**Hand-over after the visit: crane-suspended dual-arm manipulator**

The customer maintains equipment in radioactive halls where people may stay only minutes, or not at all. Every hall has an overhead crane. They want a remotely operated platform that hangs from the crane's hook, turns under it, works with two arms and carries loads on slings.

What they need:

- **Crane:** a ramshorn hook to DIN 15402, 54 mm thick, its two saddles 130 mm apart. Its swivel can be locked. The hook supplies no power.
- **Size:** with the arms hanging, it must pass a hatch of 1.0 x 1.0 m and reach no more than 2.0 m below the saddles.
- **Mass:** 160 kg at most, without hook and load.
- **Turning:** a full circle in under 20 s, also with a slung load 1.5 m long. It must keep its angle without power.
- **Slung load:** 300 kg, shared by two lifting points. The loads have eyes of 12 mm wire, which the arms must hook and unhook with nobody near.
- **Arms:** each lifts 6 kg on top of its own gripper in every pose, also stretched out level, and holds it there. The tool face reaches at least 0.65 m from the shoulder, and nearer in the tool can be set at any angle. The grippers take objects up to 60 mm wide and come off with hand tools.
- **Sight:** live views from two opposite sides and straight down, and a dose-rate reading near the arms.
- **Duty:** an 8-hour shift on its own 24 V supply, with the arms moving a quarter of the time. It charges without being opened.
- **Safety:** radio control. After a stop command or a lost link, every driven joint is at rest within 1 s, and nothing sinks when power fails.

The halls are dry and at room temperature. They expect two units a year. This is a premium product: reliability comes before price, but parts must be replaceable on site.

---

**What hangs, turns and reaches**

1. **Loads.** I allow 124 kg for the machine. With 300 kg slung, the hook carries 424 x 9.81 = 4.2 kN. A 1.5 m load has 300 x 1.5² / 12 = 56 kg m²; with about 35 for the platform and its stretched arms, reaching 24 deg/s in 0.4 s takes 91 x 1.05 = 96 N m. The pads grip 0.92 m from the shoulder, so 6 kg alone asks 54 N m there.

**Keeping the crane load out of the body**

2. **One load plate.** Slings, slewing drive and body all meet at a 10 mm plate of 6061-T6, 460 x 630 mm. Lifting eyes under the body would send the load through posts and floor, and put the slings among the arms. On the plate, the eyes sit 285 mm from the middle, 120 mm beyond the body's ends. If only a strip as wide as the slewing drive carries, half the load gives 1,472 N x 200 mm / 2,833 mm³ = 104 MPa, under half of the 276 MPa yield.

3. **Two pins in the hook.** A single shackle would let the platform twist back whenever it slews. Two 20 mm pins of 42CrMo4 lie in the saddles, between 15 mm steel cheeks 65 mm apart. Shared evenly, the load gives each 2,080 x 80 / 4 / 785 = 53 MPa; one pin alone would see 106, where the steel, quenched and tempered, yields at about 750. Four knobs clamp the hook from both sides; a diagonal pair, 100 mm apart, takes the slewing torque as 96 / 0.1 = 0.96 kN each.

4. **A worm for slewing.** A spur drive would need a brake to keep its angle. A self-locking 62:1 worm drive needs none. Its 4.8 N m gearmotor gives 4.8 x 62 x 0.4 = 119 N m, and 250 rpm makes a turn in 15 s. All electrics turn with the platform, so no cable crosses the joint.

**Six axes in three balls**

5. **Layout.** Any tool angle takes six axes. Six separate housings would put a drive's length between crossing axes: 76 + 76 + 64 = 216 mm more, or 1.93 m of the permitted 2.0, with motors further out. Instead, two drives cross in each ball. Balls of 145, 145 and 115 mm, with links of 350 and 305 mm, give a reach of 735 mm.

6. **Torque, stretched out level with 6 kg at the pads.** The arm's own share is an estimate.

| Axis | Own weight + payload | Rated / peak | Brake |
|---|---|---|---|
| A2 | 50 + 54 = 104 N m | 62 / 120 | 145 |
| A3 | 17 + 34 = 51 | 62 / 120 | 145 |
| A5 | 3 + 16 = 19 | 14 / 36 | 37 |

   A1 to A4 share the large drive: 0.55 N m x 161 x 0.7 = 62, and 1.07 N m at peak gives 120. A5 and A6 use the small one. A drive rated for 105 N m would be heavier, and each kilogram at the elbow adds 3.4 N m to A2. I let A2 and A5 lift on peak torque and rest on their brakes.

7. **A drive that comes out whole.** Motor, strain wave gear, crossed-roller bearing, brake and two-track encoder form one cartridge. The cable runs through its hollow shaft, in a tube that turns with the output, and plugs in at each link.

8. **Links.** They are closed, curved and hollow, so they are sand-cast in A356 with 3.5 mm walls round a core. Four M6 screws clamp each large joint; friction carries 4 x 8 kN x 40.5 mm x 0.16 = 207 N m, more than the brake. Printed covers hide the ways to these screws in the upper arm.

**Hands that can also open a hook**

9. **Gripper.** One motor turns a right- and left-handed ball screw, so the jaws centre the object and their thrusts cancel in the screw. For 200 N a jaw it needs 2 x 200 x 1 / (2π x 0.9) = 71 N mm. Ball guides carry the fingers' tilting moment, 200 N x 133 mm = 27 N m. The jaws open to 68 mm. Four side screws free the tool.

10. **Hooks.** A plain latch would need a second hand. Here the gripper takes a 46 mm boss and thereby pushes a slide home by 8 mm, which holds the latch open. Let go, both spring back.

**Seeing past the arms**

11. **Camera wings.** Fixed cameras beside the deck would look down on the arms only. Each wing swings down 85 degrees and lowers its camera by 279 mm; a parallel link keeps the camera upright. About 1.9 kg at 0.28 m and 1.1 kg at 0.14 m ask 7 N m of a worm gearmotor rated 12. A panoramic camera looks down, and a probe hangs between the arms.

**A shift without a cable**

12. **Supply.** Computer, router and cameras at full power all the time take 82 W, or 91 W through a converter of 90%. With an estimated 20 W for boards, relay and contactor, 5 W for slew and wings and 72 W for each moving arm, that makes 91 + 20 + 5 + 2 x 72 / 4 = 152 W, or 1,216 Wh in 8 h. Eight lead-gel batteries of 12 Ah would give only about 920. Lithium iron phosphate batteries of 12.8 V 15 Ah fit the same case at half the weight, 1.9 kg. Eight hold 1,536 Wh, about 1,380 usable, four at each end for balance.

13. **Stopping.** Cutting power at once would slam the brakes on moving joints. The drives ramp to rest in 0.4 s; at 0.5 s a relay cuts the motor supply and the brakes' own line. The worms hold slew and wings. Lowering 6 kg at full stretch from 72 deg/s, A2 must brake load and arm, at most 5.1 + 4.7 = 9.8 kg m², with 9.8 x 1.26 / 0.4 = 31 N m on top of the 104. Its motor can: in braking the gear's losses help, so it holds at least 1.07 x 161 = 172 N m. The gear sees 135, over its 120 for repeated peaks but under its momentary limit of 191, as are the 145 at which the brake slips.

**Making two a year**

- Balls, arm bases, drive parts: turned and milled. Bearing seats and pilots are cut in one chucking.
- Gripper cases, end plates, jaws and fingers, arm plates, wings: milled. The grippers' gears are hobbed.
- Load plate, floor, panels, covers, cheeks: laser-cut, then drilled or tapped where needed.
- Rails, posts, jambs, adapter block: sawn from stock.
- Probe holder, arm covers, release slides: sintered PA12, with no tooling.
- Bought: slewing drive, gears, motors, brakes, encoders, guides, ball screws, cameras, batteries, controls and lifting gear.

**Assembly and service**

1. Fit electronics, arm plates, shelf and posts to the floor plate, then the wings.
2. Bolt the slewing drive to the load plate and set that on the posts.
3. Add slings, batteries, rails, panels and covers. Each battery is first charged full by itself, so that the pairs match.
4. Build each drive on the bench, two into a ball, then board and cap.
5. Pin the cameras to the wings, then hang the arms link by link, plugging the cable at each joint.
6. Fit the adapter, lower the crane's hook between the cheeks, pass the pins and fit their nuts, tighten the knobs and lock the hook's swivel, or slewing would turn the hook.

Panels come off singly. The top cover's halves slide out under the flange while the machine hangs.

**Check against the brief**

- Hook: met; 54 mm thick in a 65 mm gap, pins 130 mm apart. Other sizes may need another block and cheeks.
- Hatch: met; 704 x 898 mm of 1,000 x 1,000.
- Height: met; 1.72 of 2.0 m. The fingertips hang almost 0.3 m below the load hooks, so the arms must fold clear of a wide load.
- Mass: met by estimate, 124 of 160 kg; to be weighed.
- Turning: met by calculation; 15 s a turn where 20 are allowed, held by the worm.
- Slung load: met by calculation for the lifting gear; its most loaded part, the shackle of each load hook, carries 150 of its 500 kg. The slewing drive's rating for a hanging 4.2 kN isn't shown and must be confirmed before ordering. A proof test follows.
- Hooking a 12 mm eye: to be tested.
- 6 kg in every pose: met by calculation, on peak torque at A2 and A5. Long work at full stretch is limited by heat. Gear and motor ratings must be confirmed before ordering.
- Reach: met; 735 mm for 650. Any tool angle nearer in: to be tested, close to the body and at the joints' stops. An upper arm raised past 145 degrees would touch its supply cable, so the controller keeps it off.
- Opening and tool change: met; 68 mm for 60, four screws.
- Views and dose reading: met; a camera at each end, one looking down, and a probe between the arms.
- Shift: met by estimate, also with computer, router and cameras at full power all the time; 1,216 of 1,380 Wh, to be tested. Near empty, one weak cell can make a battery's protection board cut off before the converter stops the arms at 22 V: with one cell at 2.5 V and seven at 3 V, a pair still gives 23.5 V. The test must show which comes first; if it is the board, the converter must cut off at a higher voltage.
- Charging closed: met; a socket on each long side, for a 29.2 V charger made for lithium iron phosphate.
- Rest within 1 s: to be tested, above all while lowering 6 kg at full stretch. After a lost link, the 0.4 s ramp leaves the watchdog 0.6 s to lapse; that time is still to be set. The camera heads stay powered, so the computer must halt them too. A slung load can swing on for longer.
- Holding without power: missed by an arm in motion; met by calculation for joints at rest, by brakes and worms. The camera heads have no brake, but tilt about their middle. If power fails during a move, the brakes slip until the arm stops; how far it sinks is to be tested. The brief allows no sinking, so the controller must lower the arms more slowly. As no moving arm stops on the spot, I must ask the customer before release how short a drop would do; the speed has to be worked out from that answer and the test.
- Radio control: met; by 4G and Wi-Fi. Reception in each hall is to be tested.
- Replacement on site: to be tested; drives, grippers and panels come off with hand tools.
- Dry halls: met; the balls aren't sealed against water. At room temperature, the closed body must shed 35 + 6 + 9 = 50 W from computer, router and converter; how warm it gets is to be worked out.
- Radiation: to be tested; the electronics, among them the protection boards in the batteries, have no shielding, so the dose limits their life. To work that out, I must ask the customer for the halls' dose rate.
- Price: not costed.

The slower lowering isn't in the model below yet. I hold back its release until that speed is set.

design.py (build123d, millimetres) builds the pieces and their assembly, and ends with product, the parts list, where each made piece names the folder of its shop programs. Its other words: bodies: what moves as one, the first standing still; joins: how the copies of a body hold; joints: a tree, each at 0 in the pose drawn; stops: copies that meet at the end of a range; loops: pins that close a linkage; couples: gears, screws, belts and cables; followers: pushed along until they touch; springs: their two ends; cables: drawn only; order: each copy with the way it comes from, and how far; show: about six seconds of the product at work; stands: false if it is held, hung or bolted down; mounted: what a wall, door or bench holds; carries: the load of its use; yearly: how many are made in a year; spec: the ratings, loads, sizes and flows of such a product; drives: what moves each axis; tools: tool points with their payload. Part 1 of 5:

FILE: design.py
"""A platform that hangs from a crane hook, slews, and carries two six-axis arms, two camera wings and two slings."""

from collections import defaultdict
from functools import cache
from math import acos, atan2, cos, degrees, hypot, pi, radians, sin, sqrt, tan
from types import SimpleNamespace

from build123d import *


# ---------------------------------------------------------------- fits and standard parts
SLIDE = 0.04  # play of a pilot or running fit, taken off the shaft
SPIGOT = 0.12  # play of the large spigots of arm bases, links and caps, taken off the spigot
K7 = 0.01  # the seat of a pressed bearing is this much under its outer ring
END_PLAY = 0.15  # takes up the tolerances between two bearings' shoulders
BOND = 0.06  # glue gap, taken off the inner part
PRESS = 0.03  # interference, added to the shaft
PILOT = 0.02  # play of the fits that centre a reducer or locate a dowel
K5 = 0.01  # bearing journals are this much over the bore
EDGE = 0.3  # lead-in of turned pieces and reamed seats
PITCH = {2: 0.4, 2.5: 0.45, 3: 0.5, 4: 0.7, 5: 0.8, 6: 1, 8: 1.25, 10: 1.5, 16: 2, 22: 1.5}
CLEAR = {2: 2.4, 2.5: 2.9, 3: 3.4, 4: 4.5, 5: 5.5, 6: 6.6, 8: 9, 10: 11}
HEAD = {2: 3.8, 2.5: 4.5, 3: 5.5, 4: 7, 5: 8.5, 6: 10, 8: 13, 10: 16}  # ISO 4762
COUNTERBORE = {2.5: 5, 3: 6.5, 4: 8, 5: 9.5, 6: 11, 8: 14, 10: 18}
SINK = 2.24  # ISO 10642 head, in diameters
NUT = {5: (8, 4.7, 6.2), 16: (24, 14.8, 19.6)}  # ISO 7040: across flats, height of the hexagon, height
BEARINGS = {"6803": (17, 26, 5), "6801": (12, 21, 5), "685": (5, 11, 5)}
PANEL_THREAD = 22  # M22 x 1.5 of sockets and buttons
PANEL_HOLE, PANEL_DEPTH = 22.5, 22
SHEET = 2
# Screws are grade 10.9, in the reducers 12.9; all that have no lock nut are set with medium threadlocker.

# ---------------------------------------------------------------- deck; heights count from its top
DECK_X, DECK_Y, DECK_H = 460, 630, 120
RAIL = 20  # slotted profile, 5 mm slots on a 20 mm grid
SLOT_W, SLOT_LIP, SLOT_INNER, SLOT_DEPTH = 5, 1.8, 11, 6
PLATE_T = 10
PLATE_TOP = PLATE_T - DECK_H
RAIL_X, RAIL_Y = (DECK_X - RAIL) / 2, (DECK_Y - RAIL) / 2
LONG_RAIL, SHORT_RAIL = DECK_Y - 2 * RAIL, DECK_X - 2 * RAIL
PANEL_H = DECK_H - PLATE_T - 2 * RAIL
PANEL_Z = -RAIL - PANEL_H / 2
PANEL_INSET, PANEL_PITCH = 11, 46  # screws from a panel's end, and over each other
PANEL_PLAY = 0.5
STUD_W, STUD_T, STUD_OFFSET, STUD_BORE = 30, 15, 12, 7  # posts behind the panels; the tie screw runs beside the panel screws
LONG_STUDS = [(PANEL_INSET - LONG_RAIL / 2, 1), (0, -1), (LONG_RAIL / 2 - PANEL_INSET, -1)]  # place along the rail, side of the tie screw
SHORT_STUDS = [(PANEL_INSET - SHORT_RAIL / 2, 1), (SHORT_RAIL / 2 - PANEL_INSET, -1)]
CORNER_PORT = 8  # screw port of the corner posts, from their inner corner
COVER_X, COVER_Y, COVER_SCREWS = DECK_X - 4, 270, (-120, 0, 120)
COVER_PILLAR = (60, 128)
LID_SCREWS = (155, 250)
SOCKET_Y = 41
ISOLATOR_X, ISOLATOR_D, ISOLATOR_PCD = 160, 62, 80
ISOLATOR_FLANGE, ISOLATOR_PILLAR, ISOLATOR_WELL, ISOLATOR_KNOB_H = (92, 6), 38, (42, 4), 10.5
BATTERY = (98, 151, 95)  # 12.8 V 15 Ah block with 6.3 mm tabs
BATTERY_Y, BATTERY_ROW, BATTERY_PLAY, TERMINAL_X, TERMINAL_IN, TERMINAL_H = 215, 4, 1, 33, 8, 5
STRAP_X, STRAP_W, STRAP_T, TRAY_RIM, TRAY_T = 204, 24, 4, 4, 3
STRAP_Z, FOAM_T = BATTERY[2] + 4.2, 6  # foam under the strap takes up the batteries' 1 mm of scatter
TAPE_W, TAPE_T, TAPE_LAP, TAPE_BIGHT = 25, 0.6, 60, (18, 68, 10)  # a battery's carrying tape: its bight's start, end and height
WAY_D, DECK_WAY = 36, (172, 62)  # cable ways in the load plate
JUNCTION, JUNCTION_X = (40, 110, 36), -130
EYE_X, EYE_Y = 200, 285

# ---------------------------------------------------------------- slewing drive
SLEW_D, SLEW_H, SLEW_PCD, SLEW_BOLTS = 170, 70, 148, 6
SLEW_RING_D, SLEW_TOP, SLEW_RING_PCD, SLEW_BORE = 120, -15, 78, 50
WORM_Y, WORM_Z, WORM_L, WORM_CASE_D, WORM_D = -88, 38, 150, 64, 36
SLEW_MOTOR_D, SLEW_MOTOR_L, SLEW_MOTOR_FLANGE = 56, 120, 62
SLEW_RATIO, SLEW_SHAFT, SLEW_KEY = 62, 12, (4, 20, 1.5)  # the DIN 6885 key's width, length and height over the shaft

# ---------------------------------------------------------------- hook adapter, for DIN 15402 ramshorn hooks 4 to 6; sizes 8 and 10 need a wider block and taller cheeks
FLANGE_D, FLANGE_FLATS, FLANGE_T, FLANGE_TOP = 246, 200, 20, 29
CHEEK_W, CHEEK_H, CHEEK_T, CHEEK_R = 195, 158, 15, 12
BLOCK_W, BLOCK_H, BLOCK_SCREWS = 65, 30, (164, 32)
CHEEK_SCREWS = (-64, -26, 26, 64)
LIFT_X, LIFT_Z, LIFT_D, LIFT_HEAD_D, LIFT_HEAD_T, LIFT_THREAD_L, LIFT_KEY = 65, 155, 20, 28, 4, 19, 10
KNOB_X, KNOB_Z, KNOB_D, KNOB_STUD = 50, 87, 36, 40
HOOK_T, SADDLE_R, SHANK_D, CROSSHEAD_Z, CROSSHEAD = 54, 42, 58, 387, (128, 124, 50)
HORN = [(-165, 40, 50), (-130, 72, 54), (-90, 76, 54), (-55, 68, 54), (-22, 54, 47), (5, 40, 38), (30, 25, 27), (52, 9, 14)]  # angle round the saddle, depth, thickness
LATCH_X, LATCH_Z = 40, 295

# ---------------------------------------------------------------- body
BODY_X, BODY_Y, BODY_BOTTOM = 400, 330, -425
FLOOR_TOP = BODY_BOTTOM + PLATE_T
POST_R, POST_PORT, POST_CORE = 40, 20, 6.8  # stock profile 40 x 40 R40 with two 8 mm slots
POST_SLOT = (8, 4.5, 20, 12.2)  # a slot's width, lip, inner width and depth
POST_L = -DECK_H - FLOOR_TOP
POST_X, POST_Y = BODY_X / 2 - POST_R, BODY_Y / 2 - POST_R
GROOVE_W, GROOVE_DEPTH, PANEL_SET = 2.5, 4, 5
ANGLE, ANGLE_L, ANGLE_NUTS, ANGLE_SCREW, ANGLE_SCREWS = (25, 15, 3), POST_L - 5, (-90, 90), 9, (-112.5, -32, 32, 112.5)  # stock angle behind the panels
SIDE_SEAM = -250
RECESS_W, RECESS_L, JAMB_T, JAMB_SCREWS, WALL_END = 60, 60, 20, (-19, 8), 22
JAMB_X, JAMB_Y = (RECESS_W + JAMB_T) / 2, (RECESS_L - BODY_Y) / 2
WALL_WAY, GROMMET_D = (22, -225), 12  # the camera cable's way through the back wall
GROMMETS = {"Wall grommet": (GROMMET_D, SHEET), "Floor grommet": (GROMMET_D, PLATE_T), "Deck grommet": (WAY_D, PLATE_T)}  # hole and wall
BUTTON_Z, BUTTON_D = -197, 42
ARM_X = 193
ARM_PLATE_T, ARM_PLATE_IN, ARM_PLATE_W, ARM_PLATE_TIP, ARM_PLATE_NOSE = 30, 90, 210, 290, 96
BAY_X, BAY_W, LAP_SCREWS = 105, 176, (115, 175)  # the arm plates lap over the floor
HANDLE_X, HANDLE_Y, HANDLE_OUT, HANDLE_UP, HANDLE_D = 220, 80, 22, 40, 22
GLAND_AT, GLAND_D = (110, 135), 16  # M16 x 1.5
SHELF, SHELF_Z, PILLAR = (290, 190, 3), -282, (76, 86)
DIN_X, DIN_L, DIN_SCREW = -18, 196, 85  # EN 60715 rail 35 x 7.5
MODULES = {"Fuse block": (-74, 40, 50), "Stop contactor": (-31, 44, 70), "Safety relay": (3, 22, 80), "Converter": (30, 30, 75), "Motor driver": (69, 46, 60)}  # y, width, height
MODULE_L = 76
BOXES = {"Computer": ((85, 0), (110, 150, 55)), "Router": ((-90, 0), (80, 100, 28)), "Inertial unit": ((-5, 0), (44, 60, 40))}  # on the shelf: place, size
FLOOR_BOXES = {"Branch fuses": ((62, -38), (44, 60, 44)), "Brake chopper": ((62, 38), (44, 60, 44))}
BOX_INSET = 10
ANTENNA_AT, ANTENNA_D, ANTENNA_H = (-72, -52), 50, 22  # under the floor, outside the metal body
DOME_D, DOME_DROP, DOME_WALL, DOME_FLOOR, DOME_PCD, DOME_WAY = 100, 40, 10, 4, 50, (31, 0)
HOLDER_X, HOLDER_Y, HOLDER_W, HOLDER_H, HOLDER_BOW, HOLDER_T = -68, 42, 100, 225, 18, 14
HOLDER_HOLE_D, HOLDER_HOLES = 5, [(y, z) for y in (-30, 30) for z in (-75, -120, -165)]
HOLDER_FOOT, HOLDER_SCREWS = (32, 14, 26), (9, 30)  # width, thickness and run-out of its foot
PROBE_D, PROBE_L, PROBE_DROP, PROBE_WAY = 11, 120, 140, (-100, 118)

# ---------------------------------------------------------------- camera wings
WING_Y, WING_Z, WING_L, WING_W, WING_H, WING_SWING = -140, -142, 280, 36, 28, 85
LINK_IN, LINK_DOWN, LINK_H = 24, 22, 12  # the parallel link keeps the camera plumb
AXLE_D, AXLE_BUSH_D, PIN_D, PIN_BUSH_D, PIN_HEAD_D, PIN_HEAD_T = 14, 16, 8, 10, 16, 1
CLIP_GROOVE, CLIP_T, CROSS_PIN_D = 6, 0.7, 5
AXLE_BUSH, TIP_BUSH, BUSH_FLANGE_T = (17, 22), (9.5, 15), 1  # flanged bushes: length over all, flange diameter
CHANNEL_W, CHANNEL_DEPTH, CHANNEL_END = 5, 7, 24  # as wide as the camera's cable, which is pushed into it
WING_MOTOR_SCREWS = [(-12, -40), (12, -40), (16, -6)]  # from the axle
BRACKET_W, BRACKET_R, BRACKET_DROP, BRACKET_PLAY, BRACKET_SCREWS = 56, 17, 32, BUSH_FLANGE_T + 0.3, [(x, y) for x in (-18, 18) for y in (-9, 6)]
CAMERA_IN, CAMERA_D, CAMERA_BASE_H, CAMERA_H, CAMERA_HEAD_W, CAMERA_TILT_DROP = 39, 136, 48, 180, 70, 123
CAMERA_PLATE_D, CAMERA_PLATE_T, CAMERA_SCREWS = 130, 4, [(x, y) for x in (-40, 40) for y in (0, 35)]
CAMERA_WAY = (34, -44)  # the cable rises ahead of the hinge pin, where it stays outside the body when the wing hangs
CABLE_ARCH, CABLE_FREE_TIP, CABLE_FREE_ROOT, CABLE_RUN_IN = 28, 90, 110, 24  # its rise over the tip's pin, and where it leaves the channel, from each hinge
CABLE_LOOP = [(12, -18), (18, WALL_WAY[1] - WING_Z)]  # its slack in the recess, from the axle

# ---------------------------------------------------------------- rigging
EYE_DROP, EYE_R, EYE_WIRE = 28, 15.5, 9
SHACKLE_WIRE, SHACKLE_GAP, SHACKLE_L, SHACKLE_EAR = 8, 20, 42, 17
SLING_W, SLING_T, SLING_END_W, SLING_TAPER = 40, 5, 14, (25, 80)
LOAD_PIN_Z = -1170
LOAD_EYE_R, LOAD_BOWL_DROP, LOAD_BOWL_R, LOAD_SHANK = 13, 78, 26, (14, 11)
LOAD_BOWL = [(95, 14, 11), (60, 16, 11), (20, 18, 13), (-25, 19, 14), (-70, 19, 14), (-110, 18, 13), (-150, 15, 12), (-185, 11, 9), (-205, 6, 6)]  # angle, depth, thickness
CATCH_AT, CATCH_L, CATCH_W, CATCH_T, CATCH_PIN, CATCH_SHUT, CATCH_SWING = (-5, -52), 25, 4, 2.4, 3, 38, 55  # the load hook's latch; shut, it leans so far from plumb
GRIP_BOSS, GRIP_BOSS_D, GRIP_BOLTS, GRIP_T = (-75, 22), 46, [(-20, -36), (13, -36)], 6
GRIP_BAND, GRIP_NOSE, GRIP_LOBE = 24, 32, (-2, -48)
RELEASE_ANGLE, RELEASE_STROKE, RELEASE_PLAY, RELEASE_NECK, RELEASE_PRONG = 10, 8, 0.3, 15, 4  # the slide between the grip plates, which opens the latch
RELEASE_BLOCK, RELEASE_ROLLER = 10, (8, 5.1, 10)  # it runs on a square spacer and a sleeve
NOSE_W, NOSE_T, NOSE_LEVER, NOSE_KNEE = 3, 3.4, 4.8, (-5.5, -3.2)  # pushed home, its nose bears so far down the latch; the nose's bend, from the latch's pin
RELEASE_SPRING = SimpleNamespace(wire=0.6, outer=7, coils=7, free=23, fitted=17)  # 3.7 N at rest, 8.7 N pushed home

# ---------------------------------------------------------------- arms
SHOULDER_DROP, UPPER_ARM, FOREARM = 205, 350, 305
BASE_D, BASE_BORE, BASE_ROUND, BASE_TAPER, BASE_FLANGE_D, BASE_FLANGE_T, BASE_PCD, BASE_PILOT_D, BASE_PILOT_H = 140, 112, 40, 33, 168, 12, 154, 124, 3
BASE_FLAT, BASE_WINDOW, TAG, TAG_DROP, TAG_SCREWS, PLUG_DROP = 62, (34, 56), (62, 86, 3), 61, (46, 74), 50
CAST_WALL, BASE_FLOOR = 3.5, 7.5
# rows of the cast links: place along the link, inner and outer face from the balls' centre line, half width, half width of the outer face
UPPER_ROWS = [(-54, 74, 104, 54, 42), (0, 74, 123, 54, 42), (50, 79, 141, 51, 33), (100, 92, 153, 47, 26), (175, 98, 159, 45, 23)]
UPPER_ROWS += [(UPPER_ARM - x, *rest) for x, *rest in UPPER_ROWS[-2::-1]]
FOREARM_ROWS = [(74, -28, 52, 44, 14), (100, -22, 59, 45, 16), (125, -2, 66, 41, 17), (155, 23, 75, 35, 17), (200, 46, 88, 31, 17), (250, 58, 97, 34, 21), (305, 60, 100, 42, 30), (347, 60, 92, 42, 30)]
CUP_D, CUP_FOOT_D, CUP_END = 111, 96, 120
FOREARM_VENT_D, FOREARM_VENTS = 4, [(108, 0), (195, 62)]  # in each flank: place along the link, and from the balls' centre line
SHELL_T, SHELL_GAP, SHELL_LAP, SHELL_SEAM, SHELL_SCREW_X = 2, 0.3, 1.5, 0.6, 75  # the two covers on the upper arm's outer face
SHELL_PLAY, SHELL_PEG_L, SHELL_CUP, SHELL_BOSS = 0.6, 9, (10, 7), (16, 14)  # their pegs; diameter and depth of the screw's cup and of the boss under it
CHANGER_D, CHANGER_TOP, CHANGER_FACE = 88, 60, 80
TOOL_PCD, TOOL_PILOT, TOOL_PILOT_L = 50, 31.5, 7  # the gripper's own bolt circle and pilot
JACK_D, JACK_H, JACK_BOSS, PLUG_D, PLUG_H, PLUG_NOSE, PLUG_EXIT = 21, 8, (18, 3), 22, 13, (14, 4), 18.5  # the connector on each output flange
JACK_FLAT, JACK_LEAD, PLUG_FLOAT = 0.7, 0.6, 0.3  # the flat that clocks a socket, the lead-in of both halves, and how far the changer's plug gives each way
PLUG_PIN, PLUG_PIN_R, PLUG_PIN_Z, PLUG_POCKET = (2, 6), 15.5, 10.5, 2  # two pins reach into pockets in the plug's sides

LARGE = SimpleNamespace(
    name="Large", ball_d=145, collar_d=98, face=65, seat=52, boss_d=105, vent_d=4, port_d=4.5, port_angles=(60, 120), cap_pcd=133, cap_m=3, cap_seat=16, cap_screw=20, cap_bore=124, cap_pocket=(134, 18), step_d=112, lobe=(46, 32), lobe_y=44,
    gear_size=20, ratio=160, gear_d=90, gear_l=29, web_t=4.5, brim_t=3, ring_l=17.5, ring_pcd=84, bolts=12, short_bolts=(1, 4, 7, 10), short_screw=25, long_screw=30, spline_d=70, spline_pcd=62, spline_bolts=16, spline_head="ISO4762", flex_d=51,
    wave_l=8.2, wave_bore=20, wave_pcd=26, wave_screw=12, hub_d=33, stator_d=60, stator_l=16.5, stator_bore=48, rotor_bore=41, rotor_l=10, case_d=71, end_m=2.5, lead_d=3.5,
    bearing="6803", seal_d=23, stub_d=16, shaft_bore=13, bush_d=14, brake_d=46, brake=0.9, magnet_l=8, armature_l=3, pillar=(4, 12), encoder_d=28, tube_d=12, tube_bore=10,
    flange_d=92, flange_t=9, disc_t=5, flange_play=SPIGOT, spline_start=0, spline_sink=3.2, floor=6.5, mouth_d=62, dowel=(4, 10), dowel_r=41.5, rated=62, peak=120)
SMALL = SimpleNamespace(
    name="Small", ball_d=115, collar_d=74, face=55, seat=42, boss_d=81, vent_d=2.5, port_d=3.5, port_angles=(55, 100), cap_pcd=106, cap_m=2.5, cap_seat=11, cap_screw=16, cap_bore=98, cap_pocket=(106, 12), step_d=86, lobe=(36, 22), lobe_y=36,
    gear_size=14, ratio=100, gear_d=70, gear_l=23.5, web_t=4, brim_t=2.4, ring_l=14.1, ring_pcd=64, bolts=8, short_bolts=(1, 5), short_screw=20, long_screw=25, spline_d=50, spline_pcd=44, spline_bolts=8, spline_head="ISO7380", flex_d=36,
    wave_l=6.3, wave_bore=11, wave_pcd=17, wave_screw=10, hub_d=24, stator_d=44, stator_l=14.5, stator_bore=33, rotor_bore=26, rotor_l=8, case_d=53, end_m=2, lead_d=2.5,
    bearing="6801", seal_d=18, stub_d=11, shaft_bore=8.5, bush_d=9, brake_d=32, brake=0.37, magnet_l=6, armature_l=2.5, pillar=(3, 9), encoder_d=21, tube_d=8, tube_bore=6.5,
    flange_d=72, flange_t=7.5, disc_t=4, flange_play=0.08, spline_start=22.5, spline_sink=2, floor=5, mouth_d=56, dowel=(3, 8), dowel_r=31.5, rated=14, peak=36)
ROOF_T, HUB_T, LIP_T, END_CAP_T, PILOT_L, AIR_GAP, RING_T, DOWEL_OUT, DOWEL_PLAY = 2, 4, 1.2, 2.5, 1.5, 0.2, 2, 4, 0.1
SEAL_L, BUSH_L, DIAPHRAGM_T, ACCESS_D, PORT_DROP, PORT_DEPTH = 3, 5, 0.3, 6, 8, 4
SPLINE_SCREW, TIP_RELIEF = 8, 1.5  # the length of a circular spline's screws, and the room under a gear's short screws
BUSH_ALLOWANCE, TUBE_PLAY = 0.06, 0.1  # a tube bush's bore is this much wide, and closes by 0.05 as bush and armature are pressed; the play comes off the tube
EAR_T, PILLAR_THREAD, SHIM_T, ENCODER_T, READ_GAP = 2.5, 6, 0.5, 1.6, 0.5  # the brake's ears, the pillars on them, the shim that sets its gap, and the encoder
LEAD_ANGLES = {"motor": 135, "brake": 235, "encoder": 215}  # round a drive
LOCK_M, LOCK_PCD, LOCK_GRIP, BACK_FACE_D = 6, 81, 5.5, 93  # four screws through a link's floor into a large flange's face, and what is faced under their heads in the forearm
RIM_M, RIM_WAY, RIM_REACH, FOREARM_RIM_R, CHANGER_RIM_R = 4, 10.5, 6.5, 40, 43.5  # four screws through a link's wall into a small flange's rim, and where their heads lie
for j in (LARGE, SMALL):
    j.journal_d, j.bearing_d, j.bearing_w = BEARINGS[j.bearing]
    j.web = j.seat + j.web_t
    j.gear_top = j.web + j.gear_l
    j.ring_top = j.web + j.brim_t + j.ring_l
    j.flange_top = j.gear_top + j.disc_t
    j.flange_r = (j.flange_d - j.flange_play) / 2
    j.rim_z = j.flange_top - RIM_M
    j.wave_top = j.gear_top - 2.5
    j.wave_z = j.wave_top - j.wave_l
    j.stator_z = j.web - ROOF_T - 0.5 - j.stator_l
    j.rotor_z = j.stator_z + (j.stator_l - j.rotor_l) / 2
    j.hub_z = j.wave_z - HUB_T
    j.seal_z = j.hub_z - 0.5 - SEAL_L
    j.front_z = j.seal_z - LIP_T - j.bearing_w
    j.hub_top = j.wave_top - 0.5 if j.wave_bore > j.stub_d else j.wave_z
    j.inner_seal_d, j.inner_seal_top = j.stub_d + 6, j.gear_top + SEAL_L
    j.nose_z = j.inner_seal_top - 0.7
    j.tube_top = j.flange_top + JACK_BOSS[1]
    j.case_end = j.stator_z - PILOT_L
    j.rear_z = j.case_end - END_CAP_T
    j.magnet_z = j.rear_z - j.magnet_l
    j.armature_z = j.magnet_z - AIR_GAP - j.armature_l
    j.encoder_z = j.rear_z - EAR_T - j.pillar[1] - ENCODER_T
    j.shaft_end = j.encoder_z + ENCODER_T + READ_GAP
    j.tube_end = j.encoder_z - READ_GAP - RING_T
    j.end_pcd = (j.stator_d + j.case_d) / 2
    j.brake_pilot = j.bearing_d + 3
    j.ear_pcd, j.ear_w = j.brake_d + 2 * j.end_m + 2, 2 * j.end_m + 1
    j.lead_r = (j.brake_d + j.lead_d + 3) / 2
    j.end_flat = j.rear_z - 0.7
    j.bore_floor = j.magnet_z - 1
SPLIT, CAP_LIP, CAP_WALL, ROOM_D, ROOM_H = 4, 2, 2, 70, 0.24  # the ball parts behind its centre; the room's height is in ball diameters
CAP_POCKET_W, CAP_POCKET_END = 16, 12  # pockets in a cap's rim: their width, and the angle at which they stop short of its screws
BOARD_D, BOARD_HOLE, BOARD_T, BOARD_PCD, BOARD_LIFT, BOARD_Z = 86, 32, 1.6, 78, 12, -6.5
SCREW_ANGLES = (55, 125, 235, 305)
BOARD_SOCKETS = {"bus": (35, -31, 9.9), "motor": (36, 0, 9.9), "brake": (36, 31, 6), "encoder": (37, 90, 4.3)}  # radius, angle, height; the second drive's lie opposite
DRIVE_AXES = [Rot(0, 0, turn) * Rot(0, 45, 0) * Rot(0, 0, 180) for turn in (0, 180)]  # in a ball: z along the drive, x toward the other one

# ---------------------------------------------------------------- grippers; heights count from the top face
GRIPPER, GRIPPER_END, GRIPPER_WALL, GRIPPER_ROOF, GRIPPER_FLOOR, GRIPPER_ROUND = (116, 70, 83), 7, 4, 8, 6, 7
CASE_L = GRIPPER[0] - 2 * GRIPPER_END
END_SCREWS = [(y, z) for y in (-30, 30) for z in (-5, 5 - GRIPPER[2])]
END_DOWELS = [(20, -GRIPPER_ROOF / 2), (-20, GRIPPER_FLOOR / 2 - GRIPPER[2])]
PORT, PORT_Z = (42, 10), -38
SIDE_TAPS = (37.5, -GRIPPER_ROOF / 2)  # two M4 in each broad face, for a tool camera
JAW_OPEN, JAW_STROKE, JAW_T, TONGUE_W, TONGUE_L, SLOT_PLAY = 31, 34, 12, 16, 22, 1
SPINDLE_Z, SPINDLE_D, SPINDLE_LEAD, BALL_NUT_D, BALL_NUT_L, SEAT_DEPTH = -56, 6, 1, 12, 6, 5
NUT_NOSE, NUT_SPANNER = (10, 1, 5.5), (9, 1.5)  # a ball nut's M10 x 1 nose and its length; circle and diameter of its spanner holes
GUIDE, GUIDE_PITCH, GUIDE_H, GUIDE_Z = (95, 12, 8), 25, 13, -61  # MGN12 rail, and the height over its carriage
CARRIAGE, CARRIAGE_PITCH, CARRIAGE_TAP, SHOE = (45.4, 27, 10), 20, 3.5, (44, 26, 5)  # MGN12H carriage, and the jaw's plate on it
GEAR_MODULE, PINION_TEETH, WHEEL_TEETH, GEAR_W, BACKLASH = 0.8, 20, 40, 4, 0.06
WHEEL_HUB, PINION_HUB, SHAFT_FLAT, SET_SCREW = (6.8, 0.5), (11, 6), 1.5, (3, 4)
SERVO_Z = SPINDLE_Z + GEAR_MODULE * (PINION_TEETH + WHEEL_TEETH) / 2
SERVO_D, SERVO_L, SERVO_PILOT, SERVO_SHAFT, SERVO_PCD = 30, 66, 14, 4, 24
BRIDGE_W, BRIDGE_LEG, BRIDGE_T, BRIDGE_H, CONTROLLER, CONTROLLER_Z = 52, 9, 4, 15, (12, 50, 34), -29
FINGER_L, FINGER_W, FINGER_T, PAD_L, PAD_T, FINGER_SCREWS = 122, 30, 14, 32, 7, (5, 16)
NOTCH, LINING_T = (8, 2.5), 1
STOP_PIN, STOP_Z = (4, 10), -78.5  # ends the jaws' stroke

DECK_Z = SHOULDER_DROP + UPPER_ARM + FOREARM + CHANGER_FACE + GRIPPER[2] + FINGER_L - BODY_BOTTOM  # the fingertips hang at z = 0

UP = (Align.CENTER, Align.CENTER, Align.MIN)
DOWN = (Align.CENTER, Align.CENTER, Align.MAX)
FLIP = Rot(180, 0, 0)


# ================================================================ features that many pieces share
def stepped(start, outside, inside=(), edge=EDGE):
    """Half section of a turned piece from z = start: (diameter, z where it ends) outside and inside, with all outer corners chamfered."""
    def side(steps):
        starts = [start, *(z for _, z in steps)]
        return [(d / 2, z) for (d, end), begin in zip(steps, starts) for z in (begin, end)]

    corners = [Vector(p) for p in side(outside) + side(inside or [(0, outside[-1][1])])[::-1]]
    points = []
    for a, b, c in zip(corners[-1:] + corners, corners, corners[1:] + corners[:1]):
        cut = min(edge, (a - b).length / 2.5, (c - b).length / 2.5)
        convex = (b - a).cross(c - b).Z > 0 and b.X > 0 and cut > 0.1
        points += [b + (a - b).normalized() * cut, b + (c - b).normalized() * cut] if convex else [b]
    return Plane.XZ * Face(Wire.make_polygon(points))


def drill(d, depth):
    """A blind hole down from each current location."""
    Cylinder(d / 2, depth, align=DOWN, mode=Mode.SUBTRACT)


def tap(m, reach):
    """A tapped hole for a screw that goes in by reach, with the room that the tap needs."""
    drill(m, round(reach + 3.5 * PITCH[m] + 0.5))


def lead_in(d):
    Cone(d / 2, d / 2 + EDGE, EDGE, align=DOWN, mode=Mode.SUBTRACT)


def seat(d, depth):
    """A reamed hole with its lead-in."""
    drill(d, depth)
    lead_in(d)


def dowel_seat(dowel):
    """The hole in which a dowel is pressed, so that it stands out by DOWEL_OUT."""
    seat(dowel[0], dowel[1] - DOWEL_OUT + 0.6)


def sink(m, depth):
    """A countersunk clearance hole."""
    drill(CLEAR[m], depth)
    Cone(0, SINK * m / 2, SINK * m / 2, align=DOWN, mode=Mode.SUBTRACT)


def facing(point, normal):
    """A location at point whose z is normal."""
    return Plane(point, z_dir=normal).location


def circle(pcd, count, z, start=0, down=False):
    """Locations on a bolt circle, looking up or down."""
    return [Rot(0, 0, start + 360 * k / count) * Pos(pcd / 2, 0, z) * (FLIP if down else Pos()) for k in range(count)]


def radial(r, count, z, start=0):
    """Locations round a cylinder, looking outward."""
    return [place * Rot(0, 90, 0) for place in circle(2 * r, count, z, start)]


def corners(x, y, z=0, down=False):
    return [Pos(a * x, b * y, z) * (FLIP if down else Pos()) for a in (-1, 1) for b in (-1, 1)]


def ball_screws(pcd, z):
    """The four screws of a ball's cap or board, looking out of its back."""
    return [Rot(0, 0, angle) * Pos(pcd / 2, 0, z) * FLIP for angle in SCREW_ANGLES]


def socket(j, axis, mouth, start=None, clock=0, dowel_depth=DOWEL_OUT + 1.5):
    """The seat that takes a drive's output flange, with its lead-in, the way behind it, and the dowel's hole at the angle clock."""
    start = j.face if start is None else start
    r, lead = j.flange_d / 2, 0.8
    profile = [(0, start), (r + lead, start), (r, start + lead), (r, j.flange_top), (0, j.flange_top)]
    revolve(axis * (Plane.XZ * Face(Wire.make_polygon(profile))), Axis(axis), mode=Mode.SUBTRACT)
    with Locations(axis * Pos(0, 0, j.flange_top)):
        Cylinder(mouth[0] / 2, mouth[1], align=UP, mode=Mode.SUBTRACT)
    with Locations(axis * circle(2 * j.dowel_r, 1, j.flange_top, clock, down=True)[0]):
        drill(j.dowel[0] + DOWEL_PLAY, dowel_depth)


def lock_screws(height):
    """The four screws on a large flange, so far above its face."""
    return circle(LOCK_PCD, 4, LARGE.flange_top + height, 45)


def rim_screws(r):
    """The four screws round a small flange, at a radius."""
    return radial(r, 4, SMALL.rim_z, 45)


def lock_seats(axis, way):
    """In a cast link: holes for a large flange's screws, spot-faced through ways in the far wall."""
    with Locations(*[axis * place for place in lock_screws(LOCK_GRIP)]):
        drill(CLEAR[LOCK_M], LOCK_GRIP)
        Cylinder(COUNTERBORE[LOCK_M] / 2, way, align=UP, mode=Mode.SUBTRACT)


def rim_seats(axis, r):
    """Sunk seats for a small flange's screws."""
    with Locations(*[axis * place for place in rim_screws(r)]):
        sink(RIM_M, r - SMALL.flange_d / 2 + 1)
        Cylinder(RIM_WAY / 2, 30, align=UP, mode=Mode.SUBTRACT)


def brake_ears(j, z):
    """The two pillars that clamp a brake and carry its encoder, looking into the ball."""
    return circle(j.ear_pcd, 2, z, 90, down=True)


def gear_bolts(j, z, short):
    """Of a reducer's bolt circle, the few short screws that hold it on its housing, or the long ones that hold both in the ball."""
    return [place for k, place in enumerate(circle(j.ring_pcd, j.bolts, z, 180 / j.bolts)) if (k in j.short_bolts) == short]


def row_at(rows, x):
    """A link's row at x, on curves through its rows that never overshoot them."""
    k = max(i for i in range(len(rows) - 1) if rows[i][0] <= x or i == 0)
    rate = lambda i, c: (rows[i + 1][c] - rows[i][c]) / (rows[i + 1][0] - rows[i][0])

    def slope(i, c):
        p, q = rate(max(i - 1, 0), c), rate(min(i, len(rows) - 2), c)
        return 2 * p * q / (p + q) if p * q > 0 else 0

    h = rows[k + 1][0] - rows[k][0]
    t = (x - rows[k][0]) / h
    return [(1 + 2 * t) * (1 - t) ** 2 * rows[k][c] + t * (1 - t) ** 2 * h * slope(k, c) + t * t * (3 - 2 * t) * rows[k + 1][c] + t * t * (t - 1) * h * slope(k + 1, c) for c in range(1, 5)]


def crown(x, outer, flat):
    """The two halves of a link's outer face across x, each from its crease to the middle."""
    return [Edge.make_spline([Vector(x, outer - 0.07 * flat * (f + f * f) / 2, side * flat * f) for f in (1, 0.5, 0)], parameters=[0, 0.5, 1]) for side in (1, -1)]


def link_section(x, inner, outer, half, flat, full):
    """A link's outline across x: a full, rounded inner side, flanks that lean in, and a crowned outer face between two creases."""
    widest, crease, lean = inner + 0.45 * (outer - inner), outer - 0.07 * flat, 0.04
    quarter = [(cos(t) ** (2 / full), sin(t) ** (2 / full)) for t in map(radians, (5, 18, 36, 56, 76))]
    points = [(inner, 0), *((widest - (widest - inner - lean * half * s) * c, half * s) for c, s in quarter), (widest, half)]
    points += [(widest + (crease - widest) * f, half - (half - flat) * f ** 2.2) for f in (0.35, 0.7, 1)]
    flanks = [Edge.make_spline([Vector(x, y, side * z) for y, z in points], parameters=[k / (len(points) - 1) for k in range(len(points))]) for side in (1, -1)]
    return Wire([flanks[0], *crown(x, outer, flat), flanks[1]])


def link_stations(rows, barrels, wall):
    """Where a link's sections lie, and their share of its width. barrels: the joint axes about which its ends are round, None for an end inside another body."""
    radius = rows[-1][3] - wall
    arc = [radians(a) for a in (83, 70, 56, 42, 28, 14)]
    first, last = rows[0][0] if barrels[0] is None else barrels[0], barrels[1]
    count = round((last - first) / 15)
    stations = [(first - radius * sin(a), cos(a)) for a in arc if barrels[0] is not None]
    return stations + [(first + (last - first) * k / count, 1) for k in range(count + 1)] + [(last + radius * sin(a), cos(a)) for a in arc[::-1]]


def link_body(rows, barrels, wall, full):
    """A smooth solid through a link's rows, or with wall the room in it."""
    sections = []
    for x, share in link_stations(rows, barrels, wall):
        (inner, outer, half, flat), ahead = row_at(rows, x), row_at(rows, x + 1)
        inner, outer = inner + wall * hypot(1, ahead[0] - inner), outer - wall * hypot(1, ahead[1] - outer)
        sections.append(link_section(x, inner, outer, (half - wall) * share, (flat - wall / 2) * share, full))
    return Solid.make_loft(sections)


def gear_outline(teeth):
    """Involute teeth at 20 degrees, the first on +x."""
    pitch_r = GEAR_MODULE * teeth / 2
    base_r, tip_r, root_r = pitch_r * cos(radians(20)), pitch_r + GEAR_MODULE, pitch_r - 1.25 * GEAR_MODULE
    involute = lambda r: tan(acos(min(base_r / r, 1))) - acos(min(base_r / r, 1))
    half = lambda r: pi / (2 * teeth) - BACKLASH / (2 * pitch_r) + involute(pitch_r) - involute(r)
    at = lambda r, angle: Vector(r * cos(angle), r * sin(angle))
    edges = []
    for k in range(teeth):
        mid, step = 2 * pi * k / teeth, 2 * pi / teeth
        rise, fall = ([at(r, mid + side * half(r)) for r in (root_r, pitch_r, tip_r)] for side in (-1, 1))
        edges += [Edge.make_three_point_arc(*rise), Edge.make_line(rise[2], fall[2]), Edge.make_three_point_arc(*fall[::-1]), Edge.make_line(fall[0], at(root_r, mid + step - half(root_r)))]
    return Face(Wire(edges))


# ================================================================ ball modules: made pieces, for j = LARGE or SMALL
@cache
def ball_shell_blank(ball_d, cap_bore, step_d):
    """The front of a ball as turned: dome, room for the drives' inner ends, the step that carries the board, and the recess that centres the cap."""
    r, room_h = ball_d / 2, round(ROOM_H * ball_d)
    with BuildPart() as shell:
        Sphere(r)
        split(bisect_by=Plane.XY.offset(-SPLIT))
        revolve(stepped(-SPLIT, [(cap_bore + 3, CAP_LIP - SPLIT + 0.5), (step_d, BOARD_Z + BOARD_LIFT), (ROOM_D, room_h)], edge=0), mode=Mode.SUBTRACT)
    return shell.part


def ball_ports(j):
    z = j.seat - PORT_DROP
    spots = [(Rot(0, 0, side * angle) * Pos(sqrt((j.ball_d / 2) ** 2 - z ** 2), 0, z)).position for angle in j.port_angles for side in (-1, 1)]
    return [facing(spot, spot) for spot in spots]


def make_ball_shell(j):
    with BuildPart() as shell:
        add(ball_shell_blank(j.ball_d, j.cap_bore, j.step_d))
        with BuildSketch(Plane.XY.offset(-SPLIT)):
            with GridLocations(1, 2 * j.lobe_y, 1, 2):
                SlotOverall(*j.lobe)
        extrude(amount=SPLIT + round(ROOM_H * j.ball_d), mode=Mode.SUBTRACT)
        for axis in DRIVE_AXES:
            with Locations(axis * Pos(0, 0, j.seat)):
                Cylinder(j.ball_d / 2, j.ball_d / 2, align=UP, mode=Mode.SUBTRACT)
                drill(j.case_d, j.seat - j.bore_floor)
                Cone(j.case_d / 2, j.case_d / 2 + 0.5, 0.5, align=DOWN, mode=Mode.SUBTRACT)
            with Locations(*[axis * place for place in gear_bolts(j, j.seat, short=False)]):
                tap(3, j.long_screw - (j.ring_top - j.seat))
            with Locations(*[axis * place for place in gear_bolts(j, j.seat, short=True)]):
                drill(CLEAR[3], TIP_RELIEF)
            with Locations(*[axis * place for place in ball_ports(j)]):
                drill(j.port_d, PORT_DEPTH)
        with Locations(*ball_screws(j.cap_pcd, -SPLIT)):
            tap(j.cap_m, j.cap_screw - j.cap_seat)
        with Locations(*ball_screws(BOARD_PCD, BOARD_Z + BOARD_LIFT)):
            tap(3, 20 - BOARD_LIFT - BOARD_T)
    return shell.part


@cache
def ball_cap_blank(ball_d, cap_bore):
    """The back of a ball as turned, dome up: a thick rim for the screws, a thin crown, and a centring lip."""
    r, bore_r, lip_r, flat_r = ball_d / 2, cap_bore / 2, (cap_bore + 3 - SPIGOT) / 2, 16
    inner = r - CAP_WALL
    with BuildPart() as cap:
        with BuildSketch(Plane.XZ):
            with BuildLine():
                rim = (sqrt(r ** 2 - (SPLIT + 0.4) ** 2), SPLIT + 0.4)
                wall, roof = (bore_r, sqrt(inner ** 2 - bore_r ** 2)), (flat_r, sqrt(inner ** 2 - flat_r ** 2))
                RadiusArc((0, r), rim, r)
                Polyline(rim, (rim[0] - 0.4, SPLIT), (lip_r, SPLIT), (lip_r, SPLIT - CAP_LIP + EDGE), (lip_r - EDGE, SPLIT - CAP_LIP), (bore_r, SPLIT - CAP_LIP), wall)
                RadiusArc(roof, wall, inner)
                Polyline(roof, (0, roof[1]), (0, r))
            make_face()
        revolve()
    return cap.part


def cap_pockets(j):
    """They lighten the rim between the screws."""
    with BuildSketch() as pockets:
        for start, end in zip(SCREW_ANGLES, (*SCREW_ANGLES[1:], SCREW_ANGLES[0] + 360)):
            with BuildLine(mode=Mode.PRIVATE) as middle:
                CenterArc((0, 0), (j.cap_pocket[0] - CAP_POCKET_W) / 2, start + CAP_POCKET_END, end - start - 2 * CAP_POCKET_END)
            SlotArc(middle.wire(), CAP_POCKET_W)
    return pockets.sketch


def make_ball_cap(j):
    with BuildPart() as cap:
        add(ball_cap_blank(j.ball_d, j.cap_bore))
        extrude(cap_pockets(j), SPLIT + j.cap_pocket[1], Vector(0, 0, 1), mode=Mode.SUBTRACT)
        with Locations(*[place * FLIP for place in ball_screws(j.cap_pcd, SPLIT + j.cap_seat)]):
            drill(CLEAR[j.cap_m], j.cap_seat)
            Cylinder(COUNTERBORE[j.cap_m] / 2, j.ball_d / 2, align=UP, mode=Mode.SUBTRACT)
    return cap.part


def drive_housing_section(j):
    top = j.seal_z + SEAL_L
    outside = [(j.case_d - SLIDE, j.seat), (j.gear_d + 2 * PILOT, j.web), (j.bearing_d + 6, top)]
    inside = [(j.stator_d, j.rotor_z + j.rotor_l), (j.stator_d - 2, j.web - ROOF_T), (j.bearing_d + 1, j.front_z), (j.bearing_d - K7, j.front_z + j.bearing_w), (j.seal_d - 1, j.seal_z), (j.seal_d, top)]
    return stepped(j.case_end, outside, inside)


def make_drive_housing(j):
    """Holds stator, front bearing and seal, and carries the gear on its flange, whose rim is turned in one chucking with the bearing's seat."""
    with BuildPart() as housing:
        revolve(drive_housing_section(j))
        with Locations(*gear_bolts(j, j.web, short=False)):
            drill(CLEAR[3], j.web_t)
        with Locations(*gear_bolts(j, j.web, short=True)):
            drill(3, j.web_t)
        with Locations(*circle(j.end_pcd, 3, j.case_end, 60, down=True)):
            tap(j.end_m, 8 - END_CAP_T)
    return housing.part


def end_cap_section(j):
    top = j.rear_z + j.bearing_w
    outside = [(j.brake_pilot - SLIDE, j.rear_z), (j.case_d - 0.5, j.case_end), (j.stator_d - SLIDE, j.stator_z - 0.3), (j.bearing_d + 3, top)]
    return stepped(j.rear_z - LIP_T, outside, [(j.seal_d - 1, j.rear_z - END_PLAY), (j.bearing_d + BOND / 2, top)])


def make_end_cap(j):
    """The rear bearing is bonded in under a light preload. The brake's magnet is centred on the spigot and clamped on the face by two pillars; the motor's lead passes beside it. The flat clears the ball's other drive."""
    with BuildPart() as cap:
        revolve(end_cap_section(j))
        split(bisect_by=Plane.YZ.offset(j.end_flat), keep=Keep.BOTTOM)
        with Locations(*circle(j.end_pcd, 3, j.stator_z, 60)):
            drill(CLEAR[j.end_m], END_CAP_T + PILOT_L)
        with Locations(*circle(2 * j.lead_r, 1, j.stator_z, LEAD_ANGLES["motor"])):
            drill(j.lead_d, END_CAP_T + PILOT_L)
        with Locations(*brake_ears(j, j.rear_z)):
            drill(j.end_m, END_CAP_T + PILOT_L)
    return cap.part


def rotor_shaft_section(j, grinding=0):
    journal, stub, shoulder, rotor_top = j.journal_d + K5 + grinding, j.stub_d + PRESS + grinding, j.journal_d + 2.5, j.rotor_z + j.rotor_l
    outside = [(j.stub_d - SLIDE + grinding, j.shaft_end + RING_T), (stub, j.rear_z + END_PLAY), (journal, j.rear_z + j.bearing_w), (shoulder, j.rotor_z), (j.rotor_bore - BOND, rotor_top),
               (j.rotor_bore + 2, rotor_top + 1.5), (shoulder, j.front_z), (journal, j.hub_z), (stub, j.hub_top), (j.stub_d - PILOT + grinding, j.nose_z)]
    return stepped(j.shaft_end, outside, [(j.bush_d, j.shaft_end + BUSH_L), (j.shaft_bore, j.nose_z)])


def make_rotor_shaft(j):
    """Hollow; from the inner end it carries encoder ring, brake armature, shim, bearing, rotor, bearing, seal and wave hub, and its nose runs in the output flange's seal."""
    with BuildPart() as shaft:
        revolve(rotor_shaft_section(j))
    return shaft.part


def wave_hub_section(j):
    sleeve = [(j.wave_bore - PILOT, j.hub_top)] if j.hub_top > j.wave_z else []
    return stepped(j.hub_z, [(j.hub_d, j.wave_z), *sleeve], [(j.stub_d, j.hub_top)])


def make_wave_hub(j):
    """Pressed on the rotor shaft while that stands on its bare inner end; the wave generator slides on and is screwed to it."""
    with BuildPart() as hub:
        revolve(wave_hub_section(j))
        with Locations(*circle(j.wave_pcd, 4, j.wave_z)):
            Hole(1.5)
    return hub.part


def output_flange_section(j):
    outside = [(2 * j.flange_r, j.flange_top), (JACK_BOSS[0] - BOND, j.tube_top)]
    inside = [(j.spline_d, j.gear_top), (j.inner_seal_d, j.inner_seal_top), (j.tube_d + 1, j.tube_top - 1), (j.tube_d + 3, j.tube_top)]
    return stepped(j.flange_top - j.flange_t, outside, inside, edge=0.4)

def make_output_flange(j):
    """Screwed on the circular spline, over which its rim reaches to centre it. The next link slides over it, a dowel clocks it, and four screws hold it: through the face of a large flange, into the rim of a small one.

    The drive's long screws pass the holes near the rim; the flat on the boss clocks the socket.
    """
    with BuildPart() as flange:
        revolve(output_flange_section(j))
        with Locations((JACK_BOSS[0] / 2 - JACK_FLAT - BOND / 2, 0, j.flange_top)):
            Box(2 * JACK_FLAT, *JACK_BOSS, align=(Align.MIN, Align.CENTER, Align.MIN), mode=Mode.SUBTRACT)
        with Locations(*circle(j.spline_pcd, j.spline_bolts, j.flange_top, j.spline_start)):
            CounterBoreHole(CLEAR[3] / 2, COUNTERBORE[3] / 2, j.spline_sink)
        with Locations(*gear_bolts(j, j.flange_top, short=False)):
            Hole(ACCESS_D / 2)
        with Locations((j.dowel_r, 0, j.flange_top)):
            dowel_seat(j.dowel)
        if j is LARGE:
            with Locations(*lock_screws(0)):
                Hole(LOCK_M / 2)
        else:
            with Locations(*rim_screws(j.flange_r)):
                tap(RIM_M, RIM_REACH)
    return flange.part


def make_cable_tube(j):
    """Pressed in the output flange, with its inner end in the rotor shaft's bush: it keeps the cable off that shaft and brings the output's angle to the encoder."""
    with BuildPart() as tube:
        revolve(stepped(j.tube_end, [(j.tube_d - TUBE_PLAY, j.inner_seal_top), (j.tube_d + 1 + PRESS, j.tube_top - 1), (j.tube_d + 2.5, j.tube_top)], [(j.tube_bore, j.tube_top)], edge=0.2))
    return tube.part


def collar_section(j):
    return stepped(j.seat, [(j.collar_d, j.face - 1)], [(j.gear_d, j.face - 1)], edge=0.5)


def make_collar(j):
    """The ring between ball and link. Its one H7 bore is pressed on the housing and pilots the gear, 0.01 off centre at most."""
    with BuildPart() as collar:
        revolve(collar_section(j))
        with Locations(*radial(j.collar_d / 2, 12, (j.seat + j.face - 1) / 2, 15)):
            drill(j.vent_d, j.collar_d - j.gear_d)
    return collar.part


def make_drive_board():
    """Bare board of the two servo drivers and the CAN node of one ball."""
    with BuildPart() as board:
        with BuildSketch():
            Circle(BOARD_D / 2)
            Circle(BOARD_HOLE / 2, mode=Mode.SUBTRACT)
            with Locations(*ball_screws(BOARD_PCD, 0)):
                Circle(1.6, mode=Mode.SUBTRACT)
        extrude(amount=BOARD_T)
    return board.part


# ================================================================ ball modules: bought pieces
def ring(start, outside, inside=(), edge=EDGE):
    with BuildPart() as part:
        revolve(stepped(start, outside, inside, edge))
    return part.part


def make_bearing(number, outer):
    d, big, w = BEARINGS[number]
    between = d + 0.32 * (big - d)
    return ring(0, [(big, w)], [(between + 0.1, w)], 0.2) if outer else ring(0, [(between, w)], [(d, w)])


def make_stator(j):
    top = j.stator_z + j.stator_l
    return ring(j.stator_z, [(j.stator_d - 3, j.rotor_z), (j.stator_d - BOND, j.rotor_z + j.rotor_l), (j.stator_d - 3, top)], [(j.stator_bore, top)])


def make_rotor(j):
    return ring(j.rotor_z, [(j.stator_bore - 1, j.rotor_z + j.rotor_l)], [(j.rotor_bore, j.rotor_z + j.rotor_l)])


def make_seal(d, big, length):
    """Its back at z = 0, its open side toward the grease."""
    return ring(0, [(big + PRESS, length)], [(d + 0.6, 1.5), (d - 0.2, 2.3), (big - 2.5, length)])


def make_tube_bush(j):
    """Before it is pressed; fitted, it leaves the tube 0.11 of play."""
    return ring(j.shaft_end, [(j.bush_d + PRESS, j.shaft_end + BUSH_L)], [(j.tube_d + BUSH_ALLOWANCE, j.shaft_end + BUSH_L)], 0.1)


def make_brake_magnet(j):
    """Its poles look into the ball; its back has a centring recess, two ears, and a tab from which the lead leaves."""
    with BuildPart() as magnet:
        revolve(stepped(j.magnet_z, [(j.brake_d, j.rear_z)], [(j.stub_d + 6, j.rear_z - PILOT_L), (j.brake_pilot, j.rear_z)]))
        with BuildSketch(Plane.XY.offset(j.rear_z)):
            SlotCenterToCenter(j.ear_pcd, j.ear_w, 90)
            with PolarLocations(j.brake_d / 2, 1, LEAD_ANGLES["brake"]):
                Rectangle(j.ear_w, j.ear_w)
            Circle(j.brake_d / 2 - 1, mode=Mode.SUBTRACT)
            with Locations(*brake_ears(j, 0)):
                Circle(CLEAR[j.end_m] / 2, mode=Mode.SUBTRACT)
        extrude(amount=-EAR_T)
    return magnet.part


def make_brake_armature(j):
    """A hub that reaches through the magnet, a diaphragm spring, and the plate that this lets cross the air gap when the coil is dead."""
    bore, hub, rim, face, top = j.stub_d / 2, j.stub_d / 2 + 2, j.brake_d / 2 - 1.2, j.magnet_z - AIR_GAP, j.rear_z - SHIM_T
    spring, plate = j.armature_z + 0.6, j.armature_z + 0.9 + DIAPHRAGM_T
    with BuildPart() as armature:
        with BuildSketch(Plane.XZ):
            Polygon((bore, j.armature_z), (hub, j.armature_z), (hub, spring), (rim, spring), (rim, face), (hub + 1, face), (hub + 1, plate), (rim - 2, plate),
                    (rim - 2, spring + DIAPHRAGM_T), (hub, spring + DIAPHRAGM_T), (hub, top), (bore + EDGE, top), (bore, top - EDGE), align=None)
        revolve()
    return armature.part


def make_brake_shim(j):
    """Between the rear bearing's inner ring and the armature's hub. It is picked after the poles' height over that ring is measured, which sets the air gap within 0.03."""
    return ring(j.rear_z - SHIM_T, [(j.stub_d + 3.5, j.rear_z)], [(j.stub_d + 0.1, j.rear_z)], 0)


def make_brake_pillar(j):
    """z = 0 bears on the brake's ear."""
    flats, length = j.pillar
    with BuildPart() as pillar:
        with BuildSketch():
            RegularPolygon(flats / 2, 6, major_radius=False)
        extrude(amount=length)
        Cylinder(j.end_m / 2, PILLAR_THREAD, align=DOWN)
        with Locations((0, 0, length)):
            drill(j.end_m, PILLAR_THREAD)
    return pillar.part


def make_encoder(j):
    """Inductive, so the brake's field doesn't move its reading; it stands clear of the brake on the pillars, and reads the rotor's ring above it and the output's ring below it."""
    with BuildPart() as encoder:
        with BuildSketch(Plane.XY.offset(j.encoder_z)):
            Circle(j.encoder_d / 2)
            SlotCenterToCenter(j.ear_pcd, j.ear_w, 90)
            Circle((j.tube_d + 1) / 2, mode=Mode.SUBTRACT)
            with Locations(*brake_ears(j, 0)):
                Circle((j.end_m + 0.2) / 2, mode=Mode.SUBTRACT)
        extrude(amount=ENCODER_T)
    return encoder.part


def make_rotor_ring(j):
    return ring(j.shaft_end, [(j.stub_d + 5, j.shaft_end + RING_T)], [(j.stub_d, j.shaft_end + RING_T)], 0)


def make_output_ring(j):
    return ring(j.tube_end, [(j.tube_d + 6, j.tube_end + RING_T)], [(j.tube_d - TUBE_PLAY + BOND, j.tube_end + RING_T)], 0)


def make_flexspline(j):
    """Hat shaped; its teeth aren't drawn."""
    with BuildPart() as hat:
        revolve(stepped(j.web, [(j.gear_d - PILOT, j.web + j.brim_t), (j.flex_d, j.wave_top)], [(j.flex_d - 1, j.wave_top)], 0))
        with Locations(*circle(j.ring_pcd, j.bolts, j.web, 180 / j.bolts)):
            Hole(CLEAR[3] / 2)
    return hat.part


def make_output_bearing(j):
    """Outer ring of the crossed-roller bearing; the rollers are drawn as a rib of the inner ring."""
    low = j.web + j.brim_t
    with BuildPart() as bearing:
        revolve(stepped(low, [(j.gear_d - PILOT, j.ring_top)], [(j.spline_d + 0.1, low + 4), (j.spline_d + 5.1, low + 8), (j.spline_d + 0.1, j.ring_top)]))
        with Locations(*circle(j.ring_pcd, j.bolts, j.ring_top, 180 / j.bolts)):
            Hole(CLEAR[3] / 2)
    return bearing.part


def make_circular_spline(j):
    """In one piece with the output bearing's inner ring."""
    low = j.web + j.brim_t
    with BuildPart() as spline:
        revolve(stepped(low + 1, [(j.spline_d, low + 4.05), (j.spline_d + 5, low + 7.95), (j.spline_d - SLIDE, j.gear_top)], [(j.flex_d + 2, j.wave_z), (j.flex_d + 0.1, j.wave_top), (j.flex_d + 1, j.gear_top)]))
        with Locations(*circle(j.spline_pcd, j.spline_bolts, j.gear_top, j.spline_start)):
            drill(3, 9)
    return spline.part


def make_wave_generator(j):
    with BuildPart() as wave:
        revolve(stepped(j.wave_z, [(j.flex_d - 1.1, j.wave_top)], [(j.wave_bore, j.wave_top)]))
        with Locations(*circle(j.wave_pcd, 4, j.wave_top)):
            Hole(CLEAR[3] / 2)
    return wave.part


def keyed(d, flat, z):
    """Round, with a flat toward +x for a key."""
    with BuildSketch(Plane.XY.offset(z)) as key:
        Circle(d / 2)
        with Locations((d / 2 - flat, 0)):
            Rectangle(2 * flat, d, align=(Align.MIN, Align.CENTER), mode=Mode.SUBTRACT)
    return key.sketch


def plug_pins(r, z):
    return radial(r, 2, z + PLUG_PIN_Z, 90)


def make_joint_socket():
    """Stands on an output flange at z = 0, clocked by the flat of its boss."""
    with BuildPart() as jack:
        revolve(stepped(0, [(JACK_D, JACK_H)]))
        extrude(keyed(JACK_BOSS[0], JACK_FLAT, 0), JACK_BOSS[1], mode=Mode.SUBTRACT)
        extrude(keyed(PLUG_NOSE[0], 1, JACK_H), -PLUG_NOSE[1], mode=Mode.SUBTRACT)
        chamfer(jack.faces().sort_by(Axis.Z)[-1].inner_wires()[0].edges(), JACK_LEAD)
    return jack.part


def make_joint_plug():
    """Drawn on its socket; the cable leaves sideways through a cap that can be turned, and two pockets take the pins of a floating mount."""
    with BuildPart() as plug:
        revolve(stepped(JACK_H, [(PLUG_D, JACK_H + PLUG_H / 2), (PLUG_D - 0.5, JACK_H + PLUG_H)], edge=0.2))
        extrude(keyed(PLUG_NOSE[0] + PRESS, 1, JACK_H), 0.2 - PLUG_NOSE[1])
        chamfer(plug.faces().sort_by(Axis.Z)[0].edges(), JACK_LEAD)
        with Locations(*plug_pins(PLUG_D / 2, 0)):
            drill(PLUG_PIN[0] + 2 * PLUG_FLOAT, PLUG_POCKET)
    return plug.part


def make_dowel(d, length):
    return ring(0, [(d, length)], edge=0.1 * d)


def make_spring_pin(d, length):
    """ISO 8752, as it sits squeezed in its hole, with the slit shut."""
    return ring(0, [(d + PRESS, length)], [(0.6 * d, length)], 0.08 * d)


def make_board_spacer():
    return ring(0, [(6, BOARD_LIFT)], [(3.2, BOARD_LIFT)], 0)


# ================================================================ base, links and tool changer
UPPER_AXES = [Pos(x, 0, 0) * Rot(-90, 0, 0) for x in (0, UPPER_ARM)]
FOREARM_AXES = [Rot(0, 90, 0), Pos(FOREARM, 0, 0) * Rot(-90, 0, 0)]
TAG_PLANE = Plane((0, -BASE_FLAT, SHOULDER_DROP - TAG_DROP), x_dir=(1, 0, 0), z_dir=(0, -1, 0))
CAST_ROWS = [(x, inner, outer - SHELL_T - SHELL_GAP, half, flat + SHELL_LAP) for x, inner, outer, half, flat in UPPER_ROWS]  # the upper arm under its covers
SHELL_PLACES = [Pos(), Pos(UPPER_ARM, 0, 0) * Rot(0, 180, 0)]
SHELL_SCREW = facing((SHELL_SCREW_X, round(row_at(UPPER_ROWS, SHELL_SCREW_X)[1]), 0), (0, 1, 0))  # on the outer face


def boss(j, axis):
    with BuildPart() as part:
        with Locations(axis * Pos(0, 0, j.face)):
            Cylinder(j.boss_d / 2, j.flange_top + j.floor - j.face, align=UP)
    return part.part


def cup(wall):
    """The forearm's round end under the elbow, or with wall the room in it."""
    top, end = LARGE.flange_top + LARGE.floor if wall else LARGE.face, CUP_END - wall
    with BuildPart() as part:
        with BuildSketch() as half:
            brim = [(top, CUP_D / 2 - 4 - wall)] if wall else [(top, CUP_D / 2 - 3), (top + 8, CUP_D / 2)]
            Polygon((top, 0), (end, 0), (end - 3, CUP_FOOT_D / 2 - wall), *brim[::-1], align=None)
            fillet(half.vertices().filter_by(lambda v: v.Y > 0 and v.X > top + 1), 9 - wall)
        revolve(axis=Axis.X)
    return part.part


@cache
def upper_arm_skin():
    with BuildPart() as skin:
        add(link_body(CAST_ROWS, (0, UPPER_ARM), 0, 3.6))
        add([boss(LARGE, axis) for axis in UPPER_AXES])
    return skin.part


@cache
def upper_arm_room():
    with BuildPart() as room:
        add(link_body(CAST_ROWS, (0, UPPER_ARM), CAST_WALL, 3.6))
        add([boss(LARGE, axis) for axis in UPPER_AXES], mode=Mode.SUBTRACT)
        with Locations(*[place * SHELL_SCREW for place in SHELL_PLACES]):
            drill(*SHELL_BOSS)
    return room.part


@cache
def forearm_skin():
    with BuildPart() as skin:
        add(link_body(FOREARM_ROWS, (None, FOREARM), 0, 2.8))
        add([cup(0), boss(SMALL, FOREARM_AXES[1])])
    return skin.part


@cache
def forearm_room():
    with BuildPart() as room:
        add(link_body(FOREARM_ROWS, (None, FOREARM), CAST_WALL, 2.8))
        split(bisect_by=Plane.YZ.offset(LARGE.flange_top + LARGE.floor + 1))
        add(cup(CAST_WALL))
        add(boss(SMALL, FOREARM_AXES[1]), mode=Mode.SUBTRACT)
    return room.part
